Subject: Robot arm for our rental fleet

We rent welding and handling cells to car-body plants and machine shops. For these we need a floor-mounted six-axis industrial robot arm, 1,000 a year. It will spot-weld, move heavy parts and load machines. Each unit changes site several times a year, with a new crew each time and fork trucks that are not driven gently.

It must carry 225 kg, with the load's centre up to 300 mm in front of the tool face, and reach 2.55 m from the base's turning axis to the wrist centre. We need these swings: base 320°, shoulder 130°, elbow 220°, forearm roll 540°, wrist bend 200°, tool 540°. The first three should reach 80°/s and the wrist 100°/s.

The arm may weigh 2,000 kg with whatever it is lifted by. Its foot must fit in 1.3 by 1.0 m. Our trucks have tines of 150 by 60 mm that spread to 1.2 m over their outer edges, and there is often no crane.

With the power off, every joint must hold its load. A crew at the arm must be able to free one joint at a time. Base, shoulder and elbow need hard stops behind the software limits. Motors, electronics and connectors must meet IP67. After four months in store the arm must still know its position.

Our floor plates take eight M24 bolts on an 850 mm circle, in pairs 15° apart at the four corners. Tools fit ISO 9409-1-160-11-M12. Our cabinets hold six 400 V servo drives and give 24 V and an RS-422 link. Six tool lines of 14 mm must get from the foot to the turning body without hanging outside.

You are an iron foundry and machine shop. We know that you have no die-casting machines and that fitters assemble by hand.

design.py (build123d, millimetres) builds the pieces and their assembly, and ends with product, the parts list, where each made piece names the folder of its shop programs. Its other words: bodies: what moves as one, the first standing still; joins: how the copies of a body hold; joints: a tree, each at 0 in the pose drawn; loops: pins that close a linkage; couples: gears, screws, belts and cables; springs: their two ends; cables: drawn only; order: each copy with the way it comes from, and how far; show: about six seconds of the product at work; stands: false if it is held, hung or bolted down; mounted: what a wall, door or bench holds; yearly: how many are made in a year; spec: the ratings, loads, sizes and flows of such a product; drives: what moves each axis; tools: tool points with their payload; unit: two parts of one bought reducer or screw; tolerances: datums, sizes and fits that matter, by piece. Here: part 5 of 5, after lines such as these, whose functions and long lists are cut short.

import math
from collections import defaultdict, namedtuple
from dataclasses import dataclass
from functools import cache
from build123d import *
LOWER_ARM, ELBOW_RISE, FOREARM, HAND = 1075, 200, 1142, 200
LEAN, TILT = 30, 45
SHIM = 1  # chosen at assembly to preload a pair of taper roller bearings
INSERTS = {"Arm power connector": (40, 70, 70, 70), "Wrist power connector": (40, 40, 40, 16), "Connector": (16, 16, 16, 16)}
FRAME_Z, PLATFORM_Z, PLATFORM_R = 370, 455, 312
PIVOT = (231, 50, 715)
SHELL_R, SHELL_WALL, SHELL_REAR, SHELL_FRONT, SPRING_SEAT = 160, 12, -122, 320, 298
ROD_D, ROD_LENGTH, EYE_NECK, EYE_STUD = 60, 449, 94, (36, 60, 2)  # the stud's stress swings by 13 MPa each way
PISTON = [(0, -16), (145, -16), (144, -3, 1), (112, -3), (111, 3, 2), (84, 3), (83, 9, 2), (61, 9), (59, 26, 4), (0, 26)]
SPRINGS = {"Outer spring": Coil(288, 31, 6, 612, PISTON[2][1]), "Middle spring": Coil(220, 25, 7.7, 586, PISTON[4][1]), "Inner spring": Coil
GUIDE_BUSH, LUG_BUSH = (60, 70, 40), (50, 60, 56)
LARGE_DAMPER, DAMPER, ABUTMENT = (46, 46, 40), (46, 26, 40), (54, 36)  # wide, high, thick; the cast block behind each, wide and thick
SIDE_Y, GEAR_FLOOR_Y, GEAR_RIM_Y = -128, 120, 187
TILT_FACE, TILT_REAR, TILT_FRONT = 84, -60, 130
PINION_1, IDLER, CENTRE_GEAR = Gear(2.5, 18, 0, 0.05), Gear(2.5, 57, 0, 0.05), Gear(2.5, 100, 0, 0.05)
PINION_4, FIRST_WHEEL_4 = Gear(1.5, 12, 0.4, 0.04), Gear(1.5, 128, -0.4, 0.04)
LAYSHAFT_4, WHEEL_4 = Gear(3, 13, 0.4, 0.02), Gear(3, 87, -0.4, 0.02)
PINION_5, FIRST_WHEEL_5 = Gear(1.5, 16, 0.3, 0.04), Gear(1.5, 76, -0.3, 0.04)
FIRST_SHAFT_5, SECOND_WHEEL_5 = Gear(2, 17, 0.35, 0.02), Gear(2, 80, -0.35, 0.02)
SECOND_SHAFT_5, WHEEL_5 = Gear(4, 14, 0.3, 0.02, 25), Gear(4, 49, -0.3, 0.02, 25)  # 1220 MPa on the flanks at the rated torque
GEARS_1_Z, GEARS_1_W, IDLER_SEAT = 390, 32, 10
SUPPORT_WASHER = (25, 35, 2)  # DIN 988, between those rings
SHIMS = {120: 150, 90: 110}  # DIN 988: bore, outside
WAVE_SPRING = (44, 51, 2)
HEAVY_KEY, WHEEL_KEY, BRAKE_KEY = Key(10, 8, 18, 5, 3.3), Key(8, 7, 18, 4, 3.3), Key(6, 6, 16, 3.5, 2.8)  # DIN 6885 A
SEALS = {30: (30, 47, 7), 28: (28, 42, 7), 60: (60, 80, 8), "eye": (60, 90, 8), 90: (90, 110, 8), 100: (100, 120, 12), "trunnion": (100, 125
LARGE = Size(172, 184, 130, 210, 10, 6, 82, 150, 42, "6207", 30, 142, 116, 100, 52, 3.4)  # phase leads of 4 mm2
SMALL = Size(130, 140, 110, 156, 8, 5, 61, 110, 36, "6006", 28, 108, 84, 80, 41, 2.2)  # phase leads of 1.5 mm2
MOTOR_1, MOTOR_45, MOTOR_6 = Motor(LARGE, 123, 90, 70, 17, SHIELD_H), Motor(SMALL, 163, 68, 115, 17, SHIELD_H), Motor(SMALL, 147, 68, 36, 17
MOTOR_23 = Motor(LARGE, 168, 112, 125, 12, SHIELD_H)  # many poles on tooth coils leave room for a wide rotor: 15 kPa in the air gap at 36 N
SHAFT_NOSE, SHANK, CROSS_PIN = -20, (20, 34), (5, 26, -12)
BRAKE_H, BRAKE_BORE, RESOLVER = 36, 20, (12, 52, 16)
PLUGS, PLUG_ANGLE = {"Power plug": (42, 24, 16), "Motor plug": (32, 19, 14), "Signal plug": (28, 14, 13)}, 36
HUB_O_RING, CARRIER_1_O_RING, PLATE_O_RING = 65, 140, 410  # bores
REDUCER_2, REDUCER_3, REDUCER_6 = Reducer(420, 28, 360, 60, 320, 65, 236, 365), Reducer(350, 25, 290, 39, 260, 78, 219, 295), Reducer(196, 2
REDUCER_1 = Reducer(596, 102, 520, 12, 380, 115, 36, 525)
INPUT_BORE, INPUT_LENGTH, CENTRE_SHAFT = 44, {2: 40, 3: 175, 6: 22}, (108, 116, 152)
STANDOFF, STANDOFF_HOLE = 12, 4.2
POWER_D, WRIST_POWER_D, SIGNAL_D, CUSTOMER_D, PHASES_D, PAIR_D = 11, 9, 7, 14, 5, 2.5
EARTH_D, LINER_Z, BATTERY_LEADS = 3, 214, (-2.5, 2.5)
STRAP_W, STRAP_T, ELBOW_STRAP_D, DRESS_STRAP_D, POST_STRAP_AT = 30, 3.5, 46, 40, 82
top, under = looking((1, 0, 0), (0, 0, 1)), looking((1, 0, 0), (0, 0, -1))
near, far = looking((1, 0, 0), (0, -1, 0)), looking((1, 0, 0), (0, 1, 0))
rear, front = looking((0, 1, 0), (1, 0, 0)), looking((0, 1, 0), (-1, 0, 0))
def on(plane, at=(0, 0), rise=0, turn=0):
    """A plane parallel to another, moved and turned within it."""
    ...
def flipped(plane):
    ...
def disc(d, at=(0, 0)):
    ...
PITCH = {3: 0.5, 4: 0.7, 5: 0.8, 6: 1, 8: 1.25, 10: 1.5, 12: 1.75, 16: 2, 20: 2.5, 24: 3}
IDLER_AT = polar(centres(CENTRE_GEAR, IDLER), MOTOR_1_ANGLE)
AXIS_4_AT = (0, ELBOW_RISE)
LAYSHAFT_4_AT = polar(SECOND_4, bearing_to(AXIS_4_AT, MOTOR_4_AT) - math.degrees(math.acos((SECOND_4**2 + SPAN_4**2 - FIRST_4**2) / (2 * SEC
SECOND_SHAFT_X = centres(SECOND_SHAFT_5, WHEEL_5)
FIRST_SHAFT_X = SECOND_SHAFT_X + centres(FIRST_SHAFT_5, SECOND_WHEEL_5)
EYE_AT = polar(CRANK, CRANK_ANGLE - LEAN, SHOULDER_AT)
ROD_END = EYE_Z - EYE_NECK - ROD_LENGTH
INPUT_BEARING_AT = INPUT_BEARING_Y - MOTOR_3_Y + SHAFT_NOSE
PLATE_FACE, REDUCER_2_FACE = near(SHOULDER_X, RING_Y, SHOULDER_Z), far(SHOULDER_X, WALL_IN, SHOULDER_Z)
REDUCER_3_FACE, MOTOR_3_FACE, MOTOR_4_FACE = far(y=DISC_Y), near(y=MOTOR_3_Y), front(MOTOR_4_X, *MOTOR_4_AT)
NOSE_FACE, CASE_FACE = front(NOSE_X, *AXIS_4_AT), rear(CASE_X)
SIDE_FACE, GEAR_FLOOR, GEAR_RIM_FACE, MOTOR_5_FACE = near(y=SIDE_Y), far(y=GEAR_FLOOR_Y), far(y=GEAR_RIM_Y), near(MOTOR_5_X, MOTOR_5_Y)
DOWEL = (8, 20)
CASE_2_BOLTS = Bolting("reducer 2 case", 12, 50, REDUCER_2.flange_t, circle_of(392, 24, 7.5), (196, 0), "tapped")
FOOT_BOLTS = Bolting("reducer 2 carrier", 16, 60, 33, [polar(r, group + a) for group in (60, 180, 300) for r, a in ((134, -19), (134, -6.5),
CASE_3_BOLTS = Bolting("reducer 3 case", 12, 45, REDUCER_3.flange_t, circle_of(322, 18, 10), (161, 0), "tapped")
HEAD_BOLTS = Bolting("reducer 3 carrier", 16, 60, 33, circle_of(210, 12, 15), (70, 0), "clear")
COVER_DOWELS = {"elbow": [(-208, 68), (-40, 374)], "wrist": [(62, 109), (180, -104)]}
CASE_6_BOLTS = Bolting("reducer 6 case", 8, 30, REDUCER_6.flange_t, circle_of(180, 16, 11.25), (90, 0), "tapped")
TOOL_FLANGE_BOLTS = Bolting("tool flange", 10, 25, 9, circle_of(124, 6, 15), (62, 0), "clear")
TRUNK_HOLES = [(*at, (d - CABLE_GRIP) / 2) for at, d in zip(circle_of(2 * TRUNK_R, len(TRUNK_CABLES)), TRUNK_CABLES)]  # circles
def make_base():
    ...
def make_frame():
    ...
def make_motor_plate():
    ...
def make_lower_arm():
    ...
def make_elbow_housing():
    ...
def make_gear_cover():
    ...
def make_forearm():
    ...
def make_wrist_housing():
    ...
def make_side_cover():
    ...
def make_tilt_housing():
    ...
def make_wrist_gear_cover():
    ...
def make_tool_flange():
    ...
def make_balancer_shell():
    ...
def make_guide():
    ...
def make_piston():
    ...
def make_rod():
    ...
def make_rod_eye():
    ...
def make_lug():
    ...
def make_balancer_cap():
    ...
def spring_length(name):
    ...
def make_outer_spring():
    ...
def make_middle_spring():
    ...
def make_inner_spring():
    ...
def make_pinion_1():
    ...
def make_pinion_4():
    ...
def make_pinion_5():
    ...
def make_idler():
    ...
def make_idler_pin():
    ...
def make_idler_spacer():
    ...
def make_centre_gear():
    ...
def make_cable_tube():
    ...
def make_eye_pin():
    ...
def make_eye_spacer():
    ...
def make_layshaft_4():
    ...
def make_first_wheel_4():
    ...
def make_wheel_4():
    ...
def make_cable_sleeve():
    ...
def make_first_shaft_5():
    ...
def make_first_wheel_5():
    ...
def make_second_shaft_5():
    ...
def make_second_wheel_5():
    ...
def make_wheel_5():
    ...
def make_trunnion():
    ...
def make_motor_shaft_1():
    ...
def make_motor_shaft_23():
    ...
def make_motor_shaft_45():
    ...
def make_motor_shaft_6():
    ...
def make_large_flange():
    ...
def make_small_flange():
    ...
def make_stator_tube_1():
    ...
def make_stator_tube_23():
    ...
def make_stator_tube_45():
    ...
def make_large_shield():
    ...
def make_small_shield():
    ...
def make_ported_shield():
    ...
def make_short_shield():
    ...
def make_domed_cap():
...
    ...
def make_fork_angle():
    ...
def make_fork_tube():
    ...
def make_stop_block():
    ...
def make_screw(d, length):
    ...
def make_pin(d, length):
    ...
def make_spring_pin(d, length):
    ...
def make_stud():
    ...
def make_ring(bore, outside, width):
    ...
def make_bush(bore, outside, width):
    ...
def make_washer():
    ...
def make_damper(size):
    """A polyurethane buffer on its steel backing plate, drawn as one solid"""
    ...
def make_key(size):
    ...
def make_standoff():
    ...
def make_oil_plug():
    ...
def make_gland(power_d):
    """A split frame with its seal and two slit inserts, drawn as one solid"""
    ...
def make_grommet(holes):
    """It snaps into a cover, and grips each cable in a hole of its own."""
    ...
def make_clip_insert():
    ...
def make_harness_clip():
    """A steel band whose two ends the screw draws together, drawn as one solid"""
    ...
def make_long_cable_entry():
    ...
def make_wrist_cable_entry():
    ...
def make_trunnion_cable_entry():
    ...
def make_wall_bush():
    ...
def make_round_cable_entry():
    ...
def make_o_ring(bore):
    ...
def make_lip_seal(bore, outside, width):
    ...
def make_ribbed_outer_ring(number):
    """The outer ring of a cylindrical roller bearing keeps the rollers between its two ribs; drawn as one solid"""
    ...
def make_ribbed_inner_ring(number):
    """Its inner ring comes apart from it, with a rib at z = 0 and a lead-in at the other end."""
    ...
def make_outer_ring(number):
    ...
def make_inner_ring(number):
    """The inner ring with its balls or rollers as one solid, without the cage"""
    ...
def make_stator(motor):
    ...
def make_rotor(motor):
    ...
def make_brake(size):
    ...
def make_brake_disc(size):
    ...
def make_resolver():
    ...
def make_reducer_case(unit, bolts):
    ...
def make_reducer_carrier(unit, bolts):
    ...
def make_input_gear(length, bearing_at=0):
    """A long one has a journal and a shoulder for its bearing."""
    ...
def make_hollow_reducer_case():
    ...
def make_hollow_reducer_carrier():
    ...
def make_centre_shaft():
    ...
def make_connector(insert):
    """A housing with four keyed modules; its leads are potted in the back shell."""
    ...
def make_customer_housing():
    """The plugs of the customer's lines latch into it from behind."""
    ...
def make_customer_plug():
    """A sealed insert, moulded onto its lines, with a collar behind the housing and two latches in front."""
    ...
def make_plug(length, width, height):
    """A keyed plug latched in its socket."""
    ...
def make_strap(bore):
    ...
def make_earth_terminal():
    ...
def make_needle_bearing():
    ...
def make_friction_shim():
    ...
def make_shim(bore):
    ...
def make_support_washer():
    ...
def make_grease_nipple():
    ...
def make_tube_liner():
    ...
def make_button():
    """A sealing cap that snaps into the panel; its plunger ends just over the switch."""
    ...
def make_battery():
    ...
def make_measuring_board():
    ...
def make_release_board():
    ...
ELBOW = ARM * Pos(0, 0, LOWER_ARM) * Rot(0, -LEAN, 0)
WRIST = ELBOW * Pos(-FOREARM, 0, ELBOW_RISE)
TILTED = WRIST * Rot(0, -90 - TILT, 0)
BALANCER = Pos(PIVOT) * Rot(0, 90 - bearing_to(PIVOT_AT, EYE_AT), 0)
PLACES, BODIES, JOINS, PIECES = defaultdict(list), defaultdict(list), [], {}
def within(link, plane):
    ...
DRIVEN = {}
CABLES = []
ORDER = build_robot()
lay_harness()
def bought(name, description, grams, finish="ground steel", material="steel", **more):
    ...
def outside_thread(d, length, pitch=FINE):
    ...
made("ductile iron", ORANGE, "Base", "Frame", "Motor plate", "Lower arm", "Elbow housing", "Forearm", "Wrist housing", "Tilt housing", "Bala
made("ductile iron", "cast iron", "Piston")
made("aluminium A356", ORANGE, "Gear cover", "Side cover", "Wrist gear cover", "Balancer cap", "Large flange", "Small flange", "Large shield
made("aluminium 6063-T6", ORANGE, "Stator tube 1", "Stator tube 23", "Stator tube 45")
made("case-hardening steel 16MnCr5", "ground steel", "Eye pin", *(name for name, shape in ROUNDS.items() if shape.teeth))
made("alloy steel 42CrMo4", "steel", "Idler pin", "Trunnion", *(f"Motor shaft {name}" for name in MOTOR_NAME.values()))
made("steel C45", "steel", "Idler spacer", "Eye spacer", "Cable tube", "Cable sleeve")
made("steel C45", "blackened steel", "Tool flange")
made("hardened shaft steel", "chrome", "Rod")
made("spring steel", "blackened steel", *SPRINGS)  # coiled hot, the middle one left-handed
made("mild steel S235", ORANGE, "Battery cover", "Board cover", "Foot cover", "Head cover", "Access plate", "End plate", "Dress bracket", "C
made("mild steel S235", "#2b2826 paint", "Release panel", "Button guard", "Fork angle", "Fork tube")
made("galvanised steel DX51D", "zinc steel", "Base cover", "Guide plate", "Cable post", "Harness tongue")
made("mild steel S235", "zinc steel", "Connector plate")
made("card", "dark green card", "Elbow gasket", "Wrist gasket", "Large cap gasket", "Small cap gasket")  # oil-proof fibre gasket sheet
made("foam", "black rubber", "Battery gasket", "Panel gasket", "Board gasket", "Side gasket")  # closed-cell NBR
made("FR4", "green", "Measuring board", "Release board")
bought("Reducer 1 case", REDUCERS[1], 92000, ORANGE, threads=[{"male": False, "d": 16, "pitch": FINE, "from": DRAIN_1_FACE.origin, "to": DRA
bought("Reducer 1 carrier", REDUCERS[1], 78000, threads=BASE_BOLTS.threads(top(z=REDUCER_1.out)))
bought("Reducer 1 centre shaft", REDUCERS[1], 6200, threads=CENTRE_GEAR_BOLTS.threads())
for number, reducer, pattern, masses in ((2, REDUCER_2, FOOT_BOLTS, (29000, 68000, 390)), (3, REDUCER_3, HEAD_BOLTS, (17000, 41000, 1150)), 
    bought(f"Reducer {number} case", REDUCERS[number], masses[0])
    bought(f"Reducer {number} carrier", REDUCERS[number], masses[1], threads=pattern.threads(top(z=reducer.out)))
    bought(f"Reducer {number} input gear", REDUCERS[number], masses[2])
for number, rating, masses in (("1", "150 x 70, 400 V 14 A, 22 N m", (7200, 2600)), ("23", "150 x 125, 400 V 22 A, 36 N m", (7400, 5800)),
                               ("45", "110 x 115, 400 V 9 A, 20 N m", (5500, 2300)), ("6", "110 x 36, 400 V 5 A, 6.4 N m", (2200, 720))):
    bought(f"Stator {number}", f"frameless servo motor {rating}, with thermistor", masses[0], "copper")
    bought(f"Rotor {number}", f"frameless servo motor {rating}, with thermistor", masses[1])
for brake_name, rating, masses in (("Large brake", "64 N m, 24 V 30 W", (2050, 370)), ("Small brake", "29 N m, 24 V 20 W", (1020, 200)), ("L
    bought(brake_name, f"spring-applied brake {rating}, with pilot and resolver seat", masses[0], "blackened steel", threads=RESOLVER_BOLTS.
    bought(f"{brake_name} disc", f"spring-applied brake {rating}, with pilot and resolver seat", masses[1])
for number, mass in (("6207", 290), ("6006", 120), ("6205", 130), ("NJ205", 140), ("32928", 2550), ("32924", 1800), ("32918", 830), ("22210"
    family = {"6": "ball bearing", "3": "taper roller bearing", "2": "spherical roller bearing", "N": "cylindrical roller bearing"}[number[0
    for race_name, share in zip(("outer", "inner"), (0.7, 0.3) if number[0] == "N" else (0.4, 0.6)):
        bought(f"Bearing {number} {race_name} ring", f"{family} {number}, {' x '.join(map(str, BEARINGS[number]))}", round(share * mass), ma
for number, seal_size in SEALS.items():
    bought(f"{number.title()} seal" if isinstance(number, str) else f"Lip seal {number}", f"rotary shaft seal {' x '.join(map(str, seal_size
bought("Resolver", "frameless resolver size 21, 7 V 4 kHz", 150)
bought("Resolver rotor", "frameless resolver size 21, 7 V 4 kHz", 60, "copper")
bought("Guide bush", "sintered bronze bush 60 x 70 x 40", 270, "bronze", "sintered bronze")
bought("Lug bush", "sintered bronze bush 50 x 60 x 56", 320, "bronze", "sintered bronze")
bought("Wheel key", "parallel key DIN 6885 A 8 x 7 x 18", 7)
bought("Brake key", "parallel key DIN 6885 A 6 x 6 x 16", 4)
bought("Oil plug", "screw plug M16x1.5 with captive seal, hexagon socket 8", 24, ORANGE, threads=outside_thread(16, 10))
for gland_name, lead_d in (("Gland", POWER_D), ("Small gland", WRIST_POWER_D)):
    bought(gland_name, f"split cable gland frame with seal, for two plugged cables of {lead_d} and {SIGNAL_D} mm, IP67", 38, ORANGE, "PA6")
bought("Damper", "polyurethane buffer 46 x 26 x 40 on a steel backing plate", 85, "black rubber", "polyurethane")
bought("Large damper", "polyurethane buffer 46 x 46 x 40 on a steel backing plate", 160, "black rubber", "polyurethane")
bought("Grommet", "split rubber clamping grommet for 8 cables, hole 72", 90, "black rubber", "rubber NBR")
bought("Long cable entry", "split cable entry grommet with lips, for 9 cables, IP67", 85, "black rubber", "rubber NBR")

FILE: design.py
bought("Wrist cable entry", "split cable entry grommet with lips, for 4 cables, IP67", 35, "black rubber", "rubber NBR")
bought("Round cable entry", "split cable entry grommet with lips, for 3 cables, IP67", 9, "black rubber", "rubber NBR")
for connector_name, contacts in zip(INSERTS, ("690 V, 6 x 70 A and 3 x 40 A", "690 V, 9 x 40 A and 6 x 16 A", "500 V, 24 x 16 A")):
    bought(connector_name, f"heavy-duty connector 16B with keyed modules, earth contact and potted back shell, IP67, {contacts}", 380, "light grey paint", "aluminium")
bought("Signal plug", "keyed plug and socket, 8 poles, 50 V 3 A, 125 C", 8, "white plastic", "PA6")
bought("Motor plug", "keyed plug and socket, 6 poles, 600 V 23 A, 125 C", 14, "black plastic", "PA6")
bought("Power plug", "keyed plug and socket, 6 poles, 600 V 55 A, 125 C", 34, "black plastic", "PA6")
bought("Earth terminal", "bare ring terminal 4 mm2, M5", 1.5, "tin", "copper, tinned")
bought("Wave spring", "bearing preload wave washer for 6205, 3.5 high free, 140 N at 2", 3, "blackened steel", "spring steel")
bought("Needle bearing", "drawn cup needle bearing HK1512, 15 x 21 x 12", 11, material="bearing steel 100Cr6")
bought("Heavy key", "parallel key DIN 6885 A 10 x 8 x 18", 10)
bought("Cross pin", f"slotted spring pin ISO 8752, {CROSS_PIN[0]} x {CROSS_PIN[1]}", 2.4, "blackened steel", "spring steel")
bought("Eye stud", "stud M{0} x {2}, {1} long, class 10.9".format(*EYE_STUD), 450, "blackened steel", threads=outside_thread(*EYE_STUD))
bought("Friction shim", "diamond-coated friction shim 48 x 78 x 0.2", 4, "nickel")
for number, outside_d in SHIMS.items():
    bought(f"Shim {number}", f"shim ring {number} x {outside_d} x {SHIM}, steel, DIN 988", round((outside_d**2 - number**2) / 162))
bought("Support washer", "shim ring {} x {} x {}, steel, DIN 988".format(*SUPPORT_WASHER), 7)
bought("Grease nipple", "straight cone nipple M6 x 1 for grease, DIN 71412", 3.1, "zinc steel", threads=outside_thread(6, 5.5, PITCH[6]))
bought("Tube liner", "polyethylene liner 88 x 2, with collar", 125, "black plastic", "HDPE")
bought("Button", "silicone push-button cap with plunger, for a 6 mm hole", 0.4, "black rubber", "silicone")
bought("Clamp grommet", "split rubber clamping grommet for 9 cables, hole 72", 90, "black rubber", "rubber NBR")
bought("Harness clip", "P-clip DIN 3016, 50 x 25, for M8", 70, "blackened steel")
bought("Clip insert", "split rubber clamping insert for 8 cables, 50 x 25", 60, "black rubber", "rubber NBR")
bought("Customer housing", "heavy-duty bulkhead housing 16B for three plug inserts, with earth contact, IP67", 240, "light grey paint", "aluminium")
bought("Customer plug", "keyed and sealed plug insert with latches, 500 V, 6 x 16 A, moulded onto two lines, IP67", 45, "black plastic", "PA6")
bought("Wall bush", "split rubber cable bush 29 x 44 x 12", 12, "black rubber", "rubber NBR")
bought("Trunnion cable entry", "split cable entry grommet for 4 leads, IP67", 14, "black rubber", "rubber NBR")
bought("Cable strap", "hook-and-loop cable strap, 30 wide", 9, "black fabric", "fabric")
bought("Blue cable strap", "blue hook-and-loop cable strap, 30 wide", 9, "#2457d6 fabric", "fabric")
bought("Battery", "lithium battery pack 7.2 V 2.6 Ah with leads, fuse and plug, on a self-adhesive pad", 48, "blue plastic", "plastic")
PIECES.update({"Dowel": {"bought": f"ISO2338 {DOWEL[0]}x{DOWEL[1]}"}, "Standoff": {"bought": f"STANDOFF M3x{STANDOFF}"}, "Washer": {"bought": "ISO7089 M16", "finish": "blackened steel"}})

if __name__ == "__main__":
    def copies(name, piece):
        return [place * piece for place in PLACES[name]]

    assembly = Compound(children=[
        *copies("Base", make_base()),  # Base
        *copies("Cable tube", make_cable_tube()),  # Cable tube
        *copies("Centre gear", make_centre_gear()),  # Centre gear
        *copies("Frame", make_frame()),  # Frame
        *copies("Idler", make_idler()),  # Idler
        *copies("Idler spacer", make_idler_spacer()),  # Idler spacer
        *copies("Idler pin", make_idler_pin()),  # Idler pin
        *copies("Large flange", make_large_flange()),  # Large flange
        *copies("Motor shaft 1", make_motor_shaft_1()),  # Motor shaft 1
        *copies("Stator tube 1", make_stator_tube_1()),  # Stator tube 1
        *copies("Large shield", make_large_shield()),  # Large shield
        *copies("Large cap gasket", make_large_cap_gasket()),  # Large cap gasket
        *copies("Large cap", make_large_cap()),  # Large cap
        *copies("Pinion 1", make_pinion_1()),  # Pinion 1
        *copies("Motor plate", make_motor_plate()),  # Motor plate
        *copies("Motor shaft 23", make_motor_shaft_23()),  # Motor shaft 23
        *copies("Stator tube 23", make_stator_tube_23()),  # Stator tube 23
        *copies("Lower arm", make_lower_arm()),  # Lower arm
        *copies("Balancer shell", make_balancer_shell()),  # Balancer shell
        *copies("Guide", make_guide()),  # Guide
        *copies("Outer spring", make_outer_spring()),  # Outer spring
        *copies("Middle spring", make_middle_spring()),  # Middle spring
        *copies("Inner spring", make_inner_spring()),  # Inner spring
        *copies("Rod", make_rod()),  # Rod
        *copies("Piston", make_piston()),  # Piston
        *copies("End plate", make_end_plate()),  # End plate
        *copies("Balancer cap", make_balancer_cap()),  # Balancer cap
        *copies("Rod eye", make_rod_eye()),  # Rod eye
        *copies("Eye spacer", make_eye_spacer()),  # Eye spacer
        *copies("Lug", make_lug()),  # Lug
        *copies("Eye pin", make_eye_pin()),  # Eye pin
        *copies("Elbow housing", make_elbow_housing()),  # Elbow housing
        *copies("Forearm", make_forearm()),  # Forearm
        *copies("Wheel 4", make_wheel_4()),  # Wheel 4
        *copies("Cable sleeve", make_cable_sleeve()),  # Cable sleeve
        *copies("Layshaft 4", make_layshaft_4()),  # Layshaft 4
        *copies("First wheel 4", make_first_wheel_4()),  # First wheel 4
        *copies("Gear cover", make_gear_cover()),  # Gear cover
        *copies("Elbow gasket", make_elbow_gasket()),  # Elbow gasket
        *copies("Cable post", make_cable_post()),  # Cable post
        *copies("Cable hanger", make_cable_hanger()),  # Cable hanger
        *copies("Small flange", make_small_flange()),  # Small flange
        *copies("Motor shaft 45", make_motor_shaft_45()),  # Motor shaft 45
        *copies("Stator tube 45", make_stator_tube_45()),  # Stator tube 45
        *copies("Small shield", make_small_shield()),  # Small shield
        *copies("Small cap gasket", make_small_cap_gasket()),  # Small cap gasket
        *copies("Ported cap", make_ported_cap()),  # Ported cap
        *copies("Pinion 4", make_pinion_4()),  # Pinion 4
        *copies("Harness tongue", make_harness_tongue()),  # Harness tongue
        *copies("Wrist housing", make_wrist_housing()),  # Wrist housing
        *copies("Tilt housing", make_tilt_housing()),  # Tilt housing
        *copies("Motor shaft 6", make_motor_shaft_6()),  # Motor shaft 6
        *copies("Short shield", make_short_shield()),  # Short shield
        *copies("Domed cap", make_domed_cap()),  # Domed cap
        *copies("Tool flange", make_tool_flange()),  # Tool flange
        *copies("Trunnion", make_trunnion()),  # Trunnion
        *copies("Wheel 5", make_wheel_5()),  # Wheel 5
        *copies("First shaft 5", make_first_shaft_5()),  # First shaft 5
        *copies("First wheel 5", make_first_wheel_5()),  # First wheel 5
        *copies("Second shaft 5", make_second_shaft_5()),  # Second shaft 5
        *copies("Second wheel 5", make_second_wheel_5()),  # Second wheel 5
        *copies("Wrist gear cover", make_wrist_gear_cover()),  # Wrist gear cover
        *copies("Wrist gasket", make_wrist_gasket()),  # Wrist gasket
        *copies("Ported shield", make_ported_shield()),  # Ported shield
        *copies("Small cap", make_small_cap()),  # Small cap
        *copies("Pinion 5", make_pinion_5()),  # Pinion 5
        *copies("Side cover", make_side_cover()),  # Side cover
        *copies("Access plate", make_access_plate()),  # Access plate
        *copies("Foot cover", make_foot_cover()),  # Foot cover
        *copies("Head cover", make_head_cover()),  # Head cover
        *copies("Board gasket", make_board_gasket()),  # Board gasket
        *copies("Panel gasket", make_panel_gasket()),  # Panel gasket
        *copies("Battery gasket", make_battery_gasket()),  # Battery gasket
        *copies("Board cover", make_board_cover()),  # Board cover
        *copies("Measuring board", make_measuring_board()),  # Measuring board
        *copies("Release panel", make_release_panel()),  # Release panel
        *copies("Release board", make_release_board()),  # Release board
        *copies("Battery cover", make_battery_cover()),  # Battery cover
        *copies("Guide plate", make_guide_plate()),  # Guide plate
        *copies("Dress bracket", make_dress_bracket()),  # Dress bracket
        *copies("Connector plate", make_connector_plate()),  # Connector plate
        *copies("Base cover", make_base_cover()),  # Base cover
        *copies("Fork angle", make_fork_angle()),  # Fork angle
        *copies("Fork tube", make_fork_tube()),  # Fork tube
        *copies("Stop block", make_stop_block()),  # Stop block
        *copies("Side gasket", make_side_gasket()),  # Side gasket
        *copies("Button guard", make_button_guard()),  # Button guard
        *copies("Battery", make_battery()),  # Battery
        *copies("Bearing 22210 inner ring", make_inner_ring("22210")),  # Bearing 22210 inner ring
        *copies("Bearing 22210 outer ring", make_outer_ring("22210")),  # Bearing 22210 outer ring
        *copies("Bearing 32918 inner ring", make_inner_ring("32918")),  # Bearing 32918 inner ring
        *copies("Bearing 32918 outer ring", make_outer_ring("32918")),  # Bearing 32918 outer ring
        *copies("Bearing 32924 inner ring", make_inner_ring("32924")),  # Bearing 32924 inner ring
        *copies("Bearing 32924 outer ring", make_outer_ring("32924")),  # Bearing 32924 outer ring
        *copies("Bearing 32928 inner ring", make_inner_ring("32928")),  # Bearing 32928 inner ring
        *copies("Bearing 32928 outer ring", make_outer_ring("32928")),  # Bearing 32928 outer ring
        *copies("Bearing 6006 inner ring", make_inner_ring("6006")),  # Bearing 6006 inner ring
        *copies("Bearing 6006 outer ring", make_outer_ring("6006")),  # Bearing 6006 outer ring
        *copies("Bearing 6205 inner ring", make_inner_ring("6205")),  # Bearing 6205 inner ring
        *copies("Bearing 6205 outer ring", make_outer_ring("6205")),  # Bearing 6205 outer ring
        *copies("Bearing 6207 inner ring", make_inner_ring("6207")),  # Bearing 6207 inner ring
        *copies("Bearing 6207 outer ring", make_outer_ring("6207")),  # Bearing 6207 outer ring
        *copies("Bearing NJ205 inner ring", make_ribbed_inner_ring("NJ205")),  # Bearing NJ205 inner ring
        *copies("Bearing NJ205 outer ring", make_ribbed_outer_ring("NJ205")),  # Bearing NJ205 outer ring
        *copies("Blue cable strap", make_strap(DRESS_STRAP_D)),  # Blue cable strap
        *copies("Brake key", make_key(BRAKE_KEY)),  # Brake key
        *copies("Button", make_button()),  # Button
        *copies("Cable strap", make_strap(ELBOW_STRAP_D)),  # Cable strap
        *copies("Clamp grommet", make_grommet([(x, -y, r) for x, y, r in TRUNK_HOLES] + disc(EARTH_D))),  # Clamp grommet
        *copies("Clip insert", make_clip_insert()),  # Clip insert
        *copies("Harness clip", make_harness_clip()),  # Harness clip
        *copies("Customer housing", make_customer_housing()),  # Customer housing
        *copies("Customer plug", make_customer_plug()),  # Customer plug
        *copies("Arm power connector", make_connector(INSERTS["Arm power connector"])),  # Arm power connector
        *copies("Wrist power connector", make_connector(INSERTS["Wrist power connector"])),  # Wrist power connector
        *copies("Connector", make_connector(INSERTS["Connector"])),  # Connector
        *copies("Cross pin", make_spring_pin(*CROSS_PIN[:2])),  # Cross pin
        *copies("Damper", make_damper(DAMPER)),  # Damper
        *copies("Large damper", make_damper(LARGE_DAMPER)),  # Large damper
        *copies("Dowel", make_pin(*DOWEL)),  # Dowel
        *copies("Earth terminal", make_earth_terminal()),  # Earth terminal
        *copies("Eye seal", make_lip_seal(*SEALS["eye"])),  # Eye seal
        *copies("Eye stud", make_stud()),  # Eye stud
        *copies("Friction shim", make_friction_shim()),  # Friction shim
        *copies("Gland", make_gland(POWER_D)),  # Gland
        *copies("Small gland", make_gland(WRIST_POWER_D)),  # Small gland
        *copies("Grease nipple", make_grease_nipple()),  # Grease nipple
        *copies("Grommet", make_grommet(TRUNK_HOLES)),  # Grommet
        *copies("Guide bush", make_bush(*GUIDE_BUSH)),  # Guide bush
        *copies("Heavy key", make_key(HEAVY_KEY)),  # Heavy key
        *copies("Large brake", make_brake(LARGE)),  # Large brake
        *copies("Large brake disc", make_brake_disc(LARGE)),  # Large brake disc
        *copies("Light brake", make_brake(SMALL)),  # Light brake
        *copies("Light brake disc", make_brake_disc(SMALL)),  # Light brake disc
        *copies("Lip seal 100", make_lip_seal(*SEALS[100])),  # Lip seal 100
        *copies("Lip seal 170", make_lip_seal(*SEALS[170])),  # Lip seal 170
        *copies("Lip seal 28", make_lip_seal(*SEALS[28])),  # Lip seal 28
        *copies("Lip seal 30", make_lip_seal(*SEALS[30])),  # Lip seal 30
        *copies("Lip seal 60", make_lip_seal(*SEALS[60])),  # Lip seal 60
        *copies("Lip seal 90", make_lip_seal(*SEALS[90])),  # Lip seal 90
        *copies("Long cable entry", make_long_cable_entry()),  # Long cable entry
        *copies("Lug bush", make_bush(*LUG_BUSH)),  # Lug bush
        *copies("Power plug", make_plug(*PLUGS["Power plug"])),  # Power plug
        *copies("Motor plug", make_plug(*PLUGS["Motor plug"])),  # Motor plug
        *copies("Signal plug", make_plug(*PLUGS["Signal plug"])),  # Signal plug
        *copies("Needle bearing", make_needle_bearing()),  # Needle bearing
        *copies("O-ring 100", make_o_ring(100)),  # O-ring 100
        *copies("O-ring 140", make_o_ring(140)),  # O-ring 140
        *copies("O-ring 162", make_o_ring(162)),  # O-ring 162
        *copies("O-ring 295", make_o_ring(295)),  # O-ring 295
        *copies("O-ring 365", make_o_ring(365)),  # O-ring 365
        *copies("O-ring 410", make_o_ring(PLATE_O_RING)),  # O-ring 410
        *copies("O-ring 525", make_o_ring(525)),  # O-ring 525
        *copies("O-ring 65", make_o_ring(65)),  # O-ring 65
        *copies("O-ring 80", make_o_ring(80)),  # O-ring 80
        *copies("Oil plug", make_oil_plug()),  # Oil plug
        *copies("Reducer 1 carrier", make_hollow_reducer_carrier()),  # Reducer 1 carrier
        *copies("Reducer 1 case", make_hollow_reducer_case()),  # Reducer 1 case
        *copies("Reducer 1 centre shaft", make_centre_shaft()),  # Reducer 1 centre shaft
        *copies("Reducer 2 carrier", make_reducer_carrier(REDUCER_2, FOOT_BOLTS)),  # Reducer 2 carrier

        *copies("Reducer 2 case", make_reducer_case(REDUCER_2, CASE_2_BOLTS)),  # Reducer 2 case
        *copies("Reducer 2 input gear", make_input_gear(INPUT_LENGTH[2])),  # Reducer 2 input gear
        *copies("Reducer 3 carrier", make_reducer_carrier(REDUCER_3, HEAD_BOLTS)),  # Reducer 3 carrier
        *copies("Reducer 3 case", make_reducer_case(REDUCER_3, CASE_3_BOLTS)),  # Reducer 3 case
        *copies("Reducer 3 input gear", make_input_gear(INPUT_LENGTH[3], INPUT_BEARING_AT)),  # Reducer 3 input gear
        *copies("Reducer 6 carrier", make_reducer_carrier(REDUCER_6, TOOL_FLANGE_BOLTS)),  # Reducer 6 carrier
        *copies("Reducer 6 case", make_reducer_case(REDUCER_6, CASE_6_BOLTS)),  # Reducer 6 case
        *copies("Reducer 6 input gear", make_input_gear(INPUT_LENGTH[6])),  # Reducer 6 input gear
        *copies("Resolver", make_resolver()),  # Resolver
        *copies("Resolver rotor", make_ring(RESOLVER[0], 30, RESOLVER[2])),  # Resolver rotor
        *copies("Rotor 1", make_rotor(MOTOR_1)),  # Rotor 1
        *copies("Rotor 23", make_rotor(MOTOR_23)),  # Rotor 23
        *copies("Rotor 45", make_rotor(MOTOR_45)),  # Rotor 45
        *copies("Rotor 6", make_rotor(MOTOR_6)),  # Rotor 6
        *copies("Round cable entry", make_round_cable_entry()),  # Round cable entry
        *copies("Shim 120", make_shim(120)),  # Shim 120
        *copies("Shim 90", make_shim(90)),  # Shim 90
        *copies("Support washer", make_support_washer()),  # Support washer
        *copies("Small brake", make_brake(SMALL)),  # Small brake
        *copies("Small brake disc", make_brake_disc(SMALL)),  # Small brake disc
        *copies("Standoff", make_standoff()),  # Standoff
        *copies("Stator 1", make_stator(MOTOR_1)),  # Stator 1
        *copies("Stator 23", make_stator(MOTOR_23)),  # Stator 23
        *copies("Stator 45", make_stator(MOTOR_45)),  # Stator 45
        *copies("Stator 6", make_stator(MOTOR_6)),  # Stator 6
        *copies("Trunnion cable entry", make_trunnion_cable_entry()),  # Trunnion cable entry
        *copies("Trunnion seal", make_lip_seal(*SEALS["trunnion"])),  # Trunnion seal
        *copies("Wrist cable entry", make_wrist_cable_entry()),  # Wrist cable entry
        *copies("Tube liner", make_tube_liner()),  # Tube liner
        *copies("Wall bush", make_wall_bush()),  # Wall bush
        *copies("Washer", make_washer()),  # Washer
        *copies("Wave spring", make_ring(*WAVE_SPRING)),  # Wave spring
        *copies("Wheel key", make_key(WHEEL_KEY)),  # Wheel key
        *copies("Painted screw M10x30", make_screw(10, 30)),  # Painted screw M10x30
        *copies("Painted screw M10x35", make_screw(10, 35)),  # Painted screw M10x35
        *copies("Painted screw M12x35", make_screw(12, 35)),  # Painted screw M12x35
        *copies("Painted screw M12x40", make_screw(12, 40)),  # Painted screw M12x40
        *copies("Painted screw M16x55", make_screw(16, 55)),  # Painted screw M16x55
        *copies("Painted screw M4x20", make_screw(4, 20)),  # Painted screw M4x20
        *copies("Painted screw M5x12", make_screw(5, 12)),  # Painted screw M5x12
        *copies("Painted screw M5x20", make_screw(5, 20)),  # Painted screw M5x20
        *copies("Painted screw M6x12", make_screw(6, 12)),  # Painted screw M6x12
        *copies("Painted screw M6x16", make_screw(6, 16)),  # Painted screw M6x16
        *copies("Painted screw M6x25", make_screw(6, 25)),  # Painted screw M6x25
        *copies("Painted screw M8x120", make_screw(8, 120)),  # Painted screw M8x120
        *copies("Painted screw M8x25", make_screw(8, 25)),  # Painted screw M8x25
        *copies("Painted screw M8x30", make_screw(8, 30)),  # Painted screw M8x30
        *copies("Screw M10x25", make_screw(10, 25)),  # Screw M10x25
        *copies("Screw M10x55", make_screw(10, 55)),  # Screw M10x55
        *copies("Screw M12x30", make_screw(12, 30)),  # Screw M12x30
        *copies("Screw M12x45", make_screw(12, 45)),  # Screw M12x45
        *copies("Screw M12x50", make_screw(12, 50)),  # Screw M12x50
        *copies("Screw M16x50", make_screw(16, 50)),  # Screw M16x50
        *copies("Screw M16x60", make_screw(16, 60)),  # Screw M16x60
        *copies("Screw M16x80", make_screw(16, 80)),  # Screw M16x80
        *copies("Screw M3x8", make_screw(3, 8)),  # Screw M3x8
        *copies("Screw M4x10", make_screw(4, 10)),  # Screw M4x10
        *copies("Screw M4x16", make_screw(4, 16)),  # Screw M4x16
        *copies("Screw M5x12", make_screw(5, 12)),  # Screw M5x12
        *copies("Screw M5x25", make_screw(5, 25)),  # Screw M5x25
        *copies("Screw M5x40", make_screw(5, 40)),  # Screw M5x40
        *copies("Screw M5x60", make_screw(5, 60)),  # Screw M5x60
        *copies("Screw M5x80", make_screw(5, 80)),  # Screw M5x80
        *copies("Screw M6x12", make_screw(6, 12)),  # Screw M6x12
        *copies("Screw M6x16", make_screw(6, 16)),  # Screw M6x16
        *copies("Screw M6x25", make_screw(6, 25)),  # Screw M6x25
        *copies("Screw M6x80", make_screw(6, 80)),  # Screw M6x80
        *copies("Screw M8x16", make_screw(8, 16)),  # Screw M8x16
        *copies("Screw M8x30", make_screw(8, 30)),  # Screw M8x30
        *copies("Screw M8x35", make_screw(8, 35)),  # Screw M8x35
        *copies("Screw M8x50", make_screw(8, 50)),  # Screw M8x50
    ])


def hinge(name, carrier, moves, plane, travel=None):
    return {"name": name, "type": "hinge", "on": carrier, "moves": moves, "at": plane.origin, "axis": plane.z_dir, **({"range": travel} if travel else {})}


def spur(follows, drive, follower, driver, between, way=-1):
    return {"follows": follows, "drive": drive, "ratio": way * driver.teeth / follower.teeth, "between": [f"{name}-1" for name in between]}


def drive(axis, rated, peak, speed):
    return {"joint": f"axis {axis}", "by": DRIVEN[axis]["by"], "rated": rated, "peak": peak, "speed": speed, "brake": True}


def dowel_positions(face, case):
    """A gear case's dowels bring its bearing seats into line: they are reamed in the set-up of those seats, and measured."""
    return {"features": [{"at": on(face, at).origin, "size": "H7", "position": 0.04} for at in COVER_DOWELS[case]]}


def pose(*angles, seconds):
    return {"move": {f"axis {k + 1}": angle - drawn for k, (angle, drawn) in enumerate(zip(angles, (0, -LEAN, LEAN, 0, TILT, 0)))}, "seconds": seconds}


product = {
    "name": "Six-axis industrial robot, 225 kg, 2.55 m",
    "yearly": 1000,
    "pieces": PIECES,
    "bodies": dict(BODIES),
    "joins": JOINS,
    "joints": [
        hinge("axis 1", "base", "frame", top(z=FRAME_Z), [-180, 180]),  # the controller's limit; the stop pin is out while the fork-lift pockets are on
        hinge("axis 2", "frame", "lower arm", flipped(REDUCER_2_FACE), [LEAN - 65, LEAN + 85]),
        hinge("axis 3", "lower arm", "elbow", within(ELBOW, flipped(REDUCER_3_FACE)), [-180 - LEAN, 70 - LEAN]),
        hinge("axis 4", "elbow", "forearm", within(ELBOW, rear(0, *AXIS_4_AT)), [-300, 300]),
        hinge("axis 5", "forearm", "hand", within(WRIST, near()), [-120 - TILT, 120 - TILT]),
        hinge("axis 6", "hand", "flange", within(TILTED, top(z=TILT_FRONT)), [-300, 300]),
        hinge("balancer swing", "frame", "balancer", near(*PIVOT), [-20, 5]),
        {"name": "balancer stroke", "type": "slide", "on": "balancer", "moves": "rod", "at": PIVOT, "axis": Plane(BALANCER).z_dir, "range": [SHELL_REAR - ROD_END - PISTON[0][1], 105]},  # from the end plate to the arm on its front damper
        hinge("centre gear", "frame", "centre gear", top(z=GEARS_1_Z)),
        hinge("idler", "frame", "idler", top(*IDLER_AT, GEARS_1_Z)),
        hinge("layshaft 4", "elbow", "layshaft 4", within(ELBOW, on(CASE_FACE, LAYSHAFT_4_AT))),
        hinge("second shaft 5", "forearm", "second shaft 5", within(WRIST, near(SECOND_SHAFT_X, GEAR_FLOOR_Y))),
        hinge("first shaft 5", "forearm", "first shaft 5", within(WRIST, near(FIRST_SHAFT_X, GEAR_FLOOR_Y))),
        *(hinge(f"rotor {axis}", DRIVEN[axis]["body"], f"rotor {axis}", DRIVEN[axis]["plane"]) for axis in range(1, 7)),
    ],
    "loops": [{"between": ["rod", "lower arm"], "at": [EYE_AT[0], PIVOT[1], EYE_AT[1]], "axis": [0, 1, 0]}],
    "couples": [
        {"follows": "centre gear", "drive": "axis 1", "ratio": -REDUCER_1.ratio, "between": ["Reducer 1 centre shaft-1", "Reducer 1 carrier-1"], "unit": True},
        spur("idler", "centre gear", IDLER, CENTRE_GEAR, ("Idler", "Centre gear")),
        spur("rotor 1", "idler", PINION_1, IDLER, ("Pinion 1", "Idler")),
        *({"follows": f"rotor {axis}", "drive": f"axis {axis}", "ratio": way * unit.ratio, "between": [DRIVEN[axis]["gear"], f"Reducer {axis} carrier-1"], "unit": True}
          for axis, unit, way in ((2, REDUCER_2, 1), (3, REDUCER_3, -1), (6, REDUCER_6, -1))),
        spur("layshaft 4", "axis 4", LAYSHAFT_4, WHEEL_4, ("Layshaft 4", "Wheel 4")),
        spur("rotor 4", "layshaft 4", PINION_4, FIRST_WHEEL_4, ("Pinion 4", "First wheel 4"), way=1),
        spur("second shaft 5", "axis 5", SECOND_SHAFT_5, WHEEL_5, ("Second shaft 5", "Wheel 5")),
        spur("first shaft 5", "second shaft 5", FIRST_SHAFT_5, SECOND_WHEEL_5, ("First shaft 5", "Second wheel 5")),
        spur("rotor 5", "first shaft 5", PINION_5, FIRST_WHEEL_5, ("Pinion 5", "First wheel 5")),
    ],
    "springs": [{"copy": f"{name}-1", "from": ["balancer", (BALANCER * Pos(Z=SPRING_SEAT)).position], "to": ["rod", (BALANCER * Pos(Z=SPRING_SEAT - spring_length(name))).position]} for name in SPRINGS],
    # Weight and payload ask up to 13,100 N m of axis 2. The balancer leaves at most 6300 of it to the drive, or 6950 with the load's centre
    # 300 mm off the flange; through a reducer of 85% the motor lifts 7200 for good.
    "drives": [drive(1, 3600, 9000, 100), drive(2, 7000, 17500, 90), drive(3, 4900, 12250, 90), drive(4, 1300, 3000, 150), drive(5, 1300, 3000, 120), drive(6, 690, 1700, 190)],
    "tools": [{"on": "Tool flange-1", "at": (TILTED * Pos(Z=HAND)).position, "payload_kg": 225}],
    # Supply, all from the controller's cabinet, whose two-channel stop circuit cuts the drives and lets the brakes close:
    #   3 x 400 V from six servo drives, one orange cable to each stator: axes 1 to 3 (peak 35, 55, 55 A) by the arm power connector's
    #     40, 70 and 70 A contacts and 55 A plugs, axes 4 to 6 (peak 22, 22, 13 A) by the wrist power connector's 40 A contacts and 23 A plugs;
    #   24 V 6.3 A for the brakes: the wrist power connector's 16 A contacts, grey cable to the release board and back, spliced to a pair in each orange cable;
    #   24 V 0.5 A and RS-422: signal connector, grey cable to the measuring board; with that off, the board pulses the resolvers and counts turns on its 7.2 V battery;
    #   customer power and signals: six black lines from the fourth connector to the dress bracket;
    #   protective earth: green leads to the base and the lower arm, and a core of each orange cable to its motor's shield.
    # The breakers and fuses of all rails are in the cabinet.
    "cables": CABLES,
    "order": ORDER,
    "show": [pose(70, 10, 15, 0, 65, 0, seconds=1.2), pose(70, 42, 22, 0, 26, 0, seconds=0.8), pose(40, -10, -25, 0, 60, 120, seconds=1), pose(-60, 15, -35, 170, -60, 240, seconds=1.5),
             pose(-115, 55, -30, 180, -65, 60, seconds=1.2), pose(0, -LEAN, LEAN, 0, TILT, 0, seconds=1.8)],
    "tolerances": {"Elbow housing": dowel_positions(CASE_FACE.offset(-5), "elbow"), "Gear cover": dowel_positions(top(z=5), "elbow"),
                   "Wrist housing": dowel_positions(GEAR_RIM_FACE.offset(-5), "wrist"), "Wrist gear cover": dowel_positions(top(z=5), "wrist")},
    "stands": False,
    "mounted": ["Base-1"],
    "spec": {"grams": 1768000, "ip": 67, "mates": [["Tool flange-1", "PCD 160"]]},
}
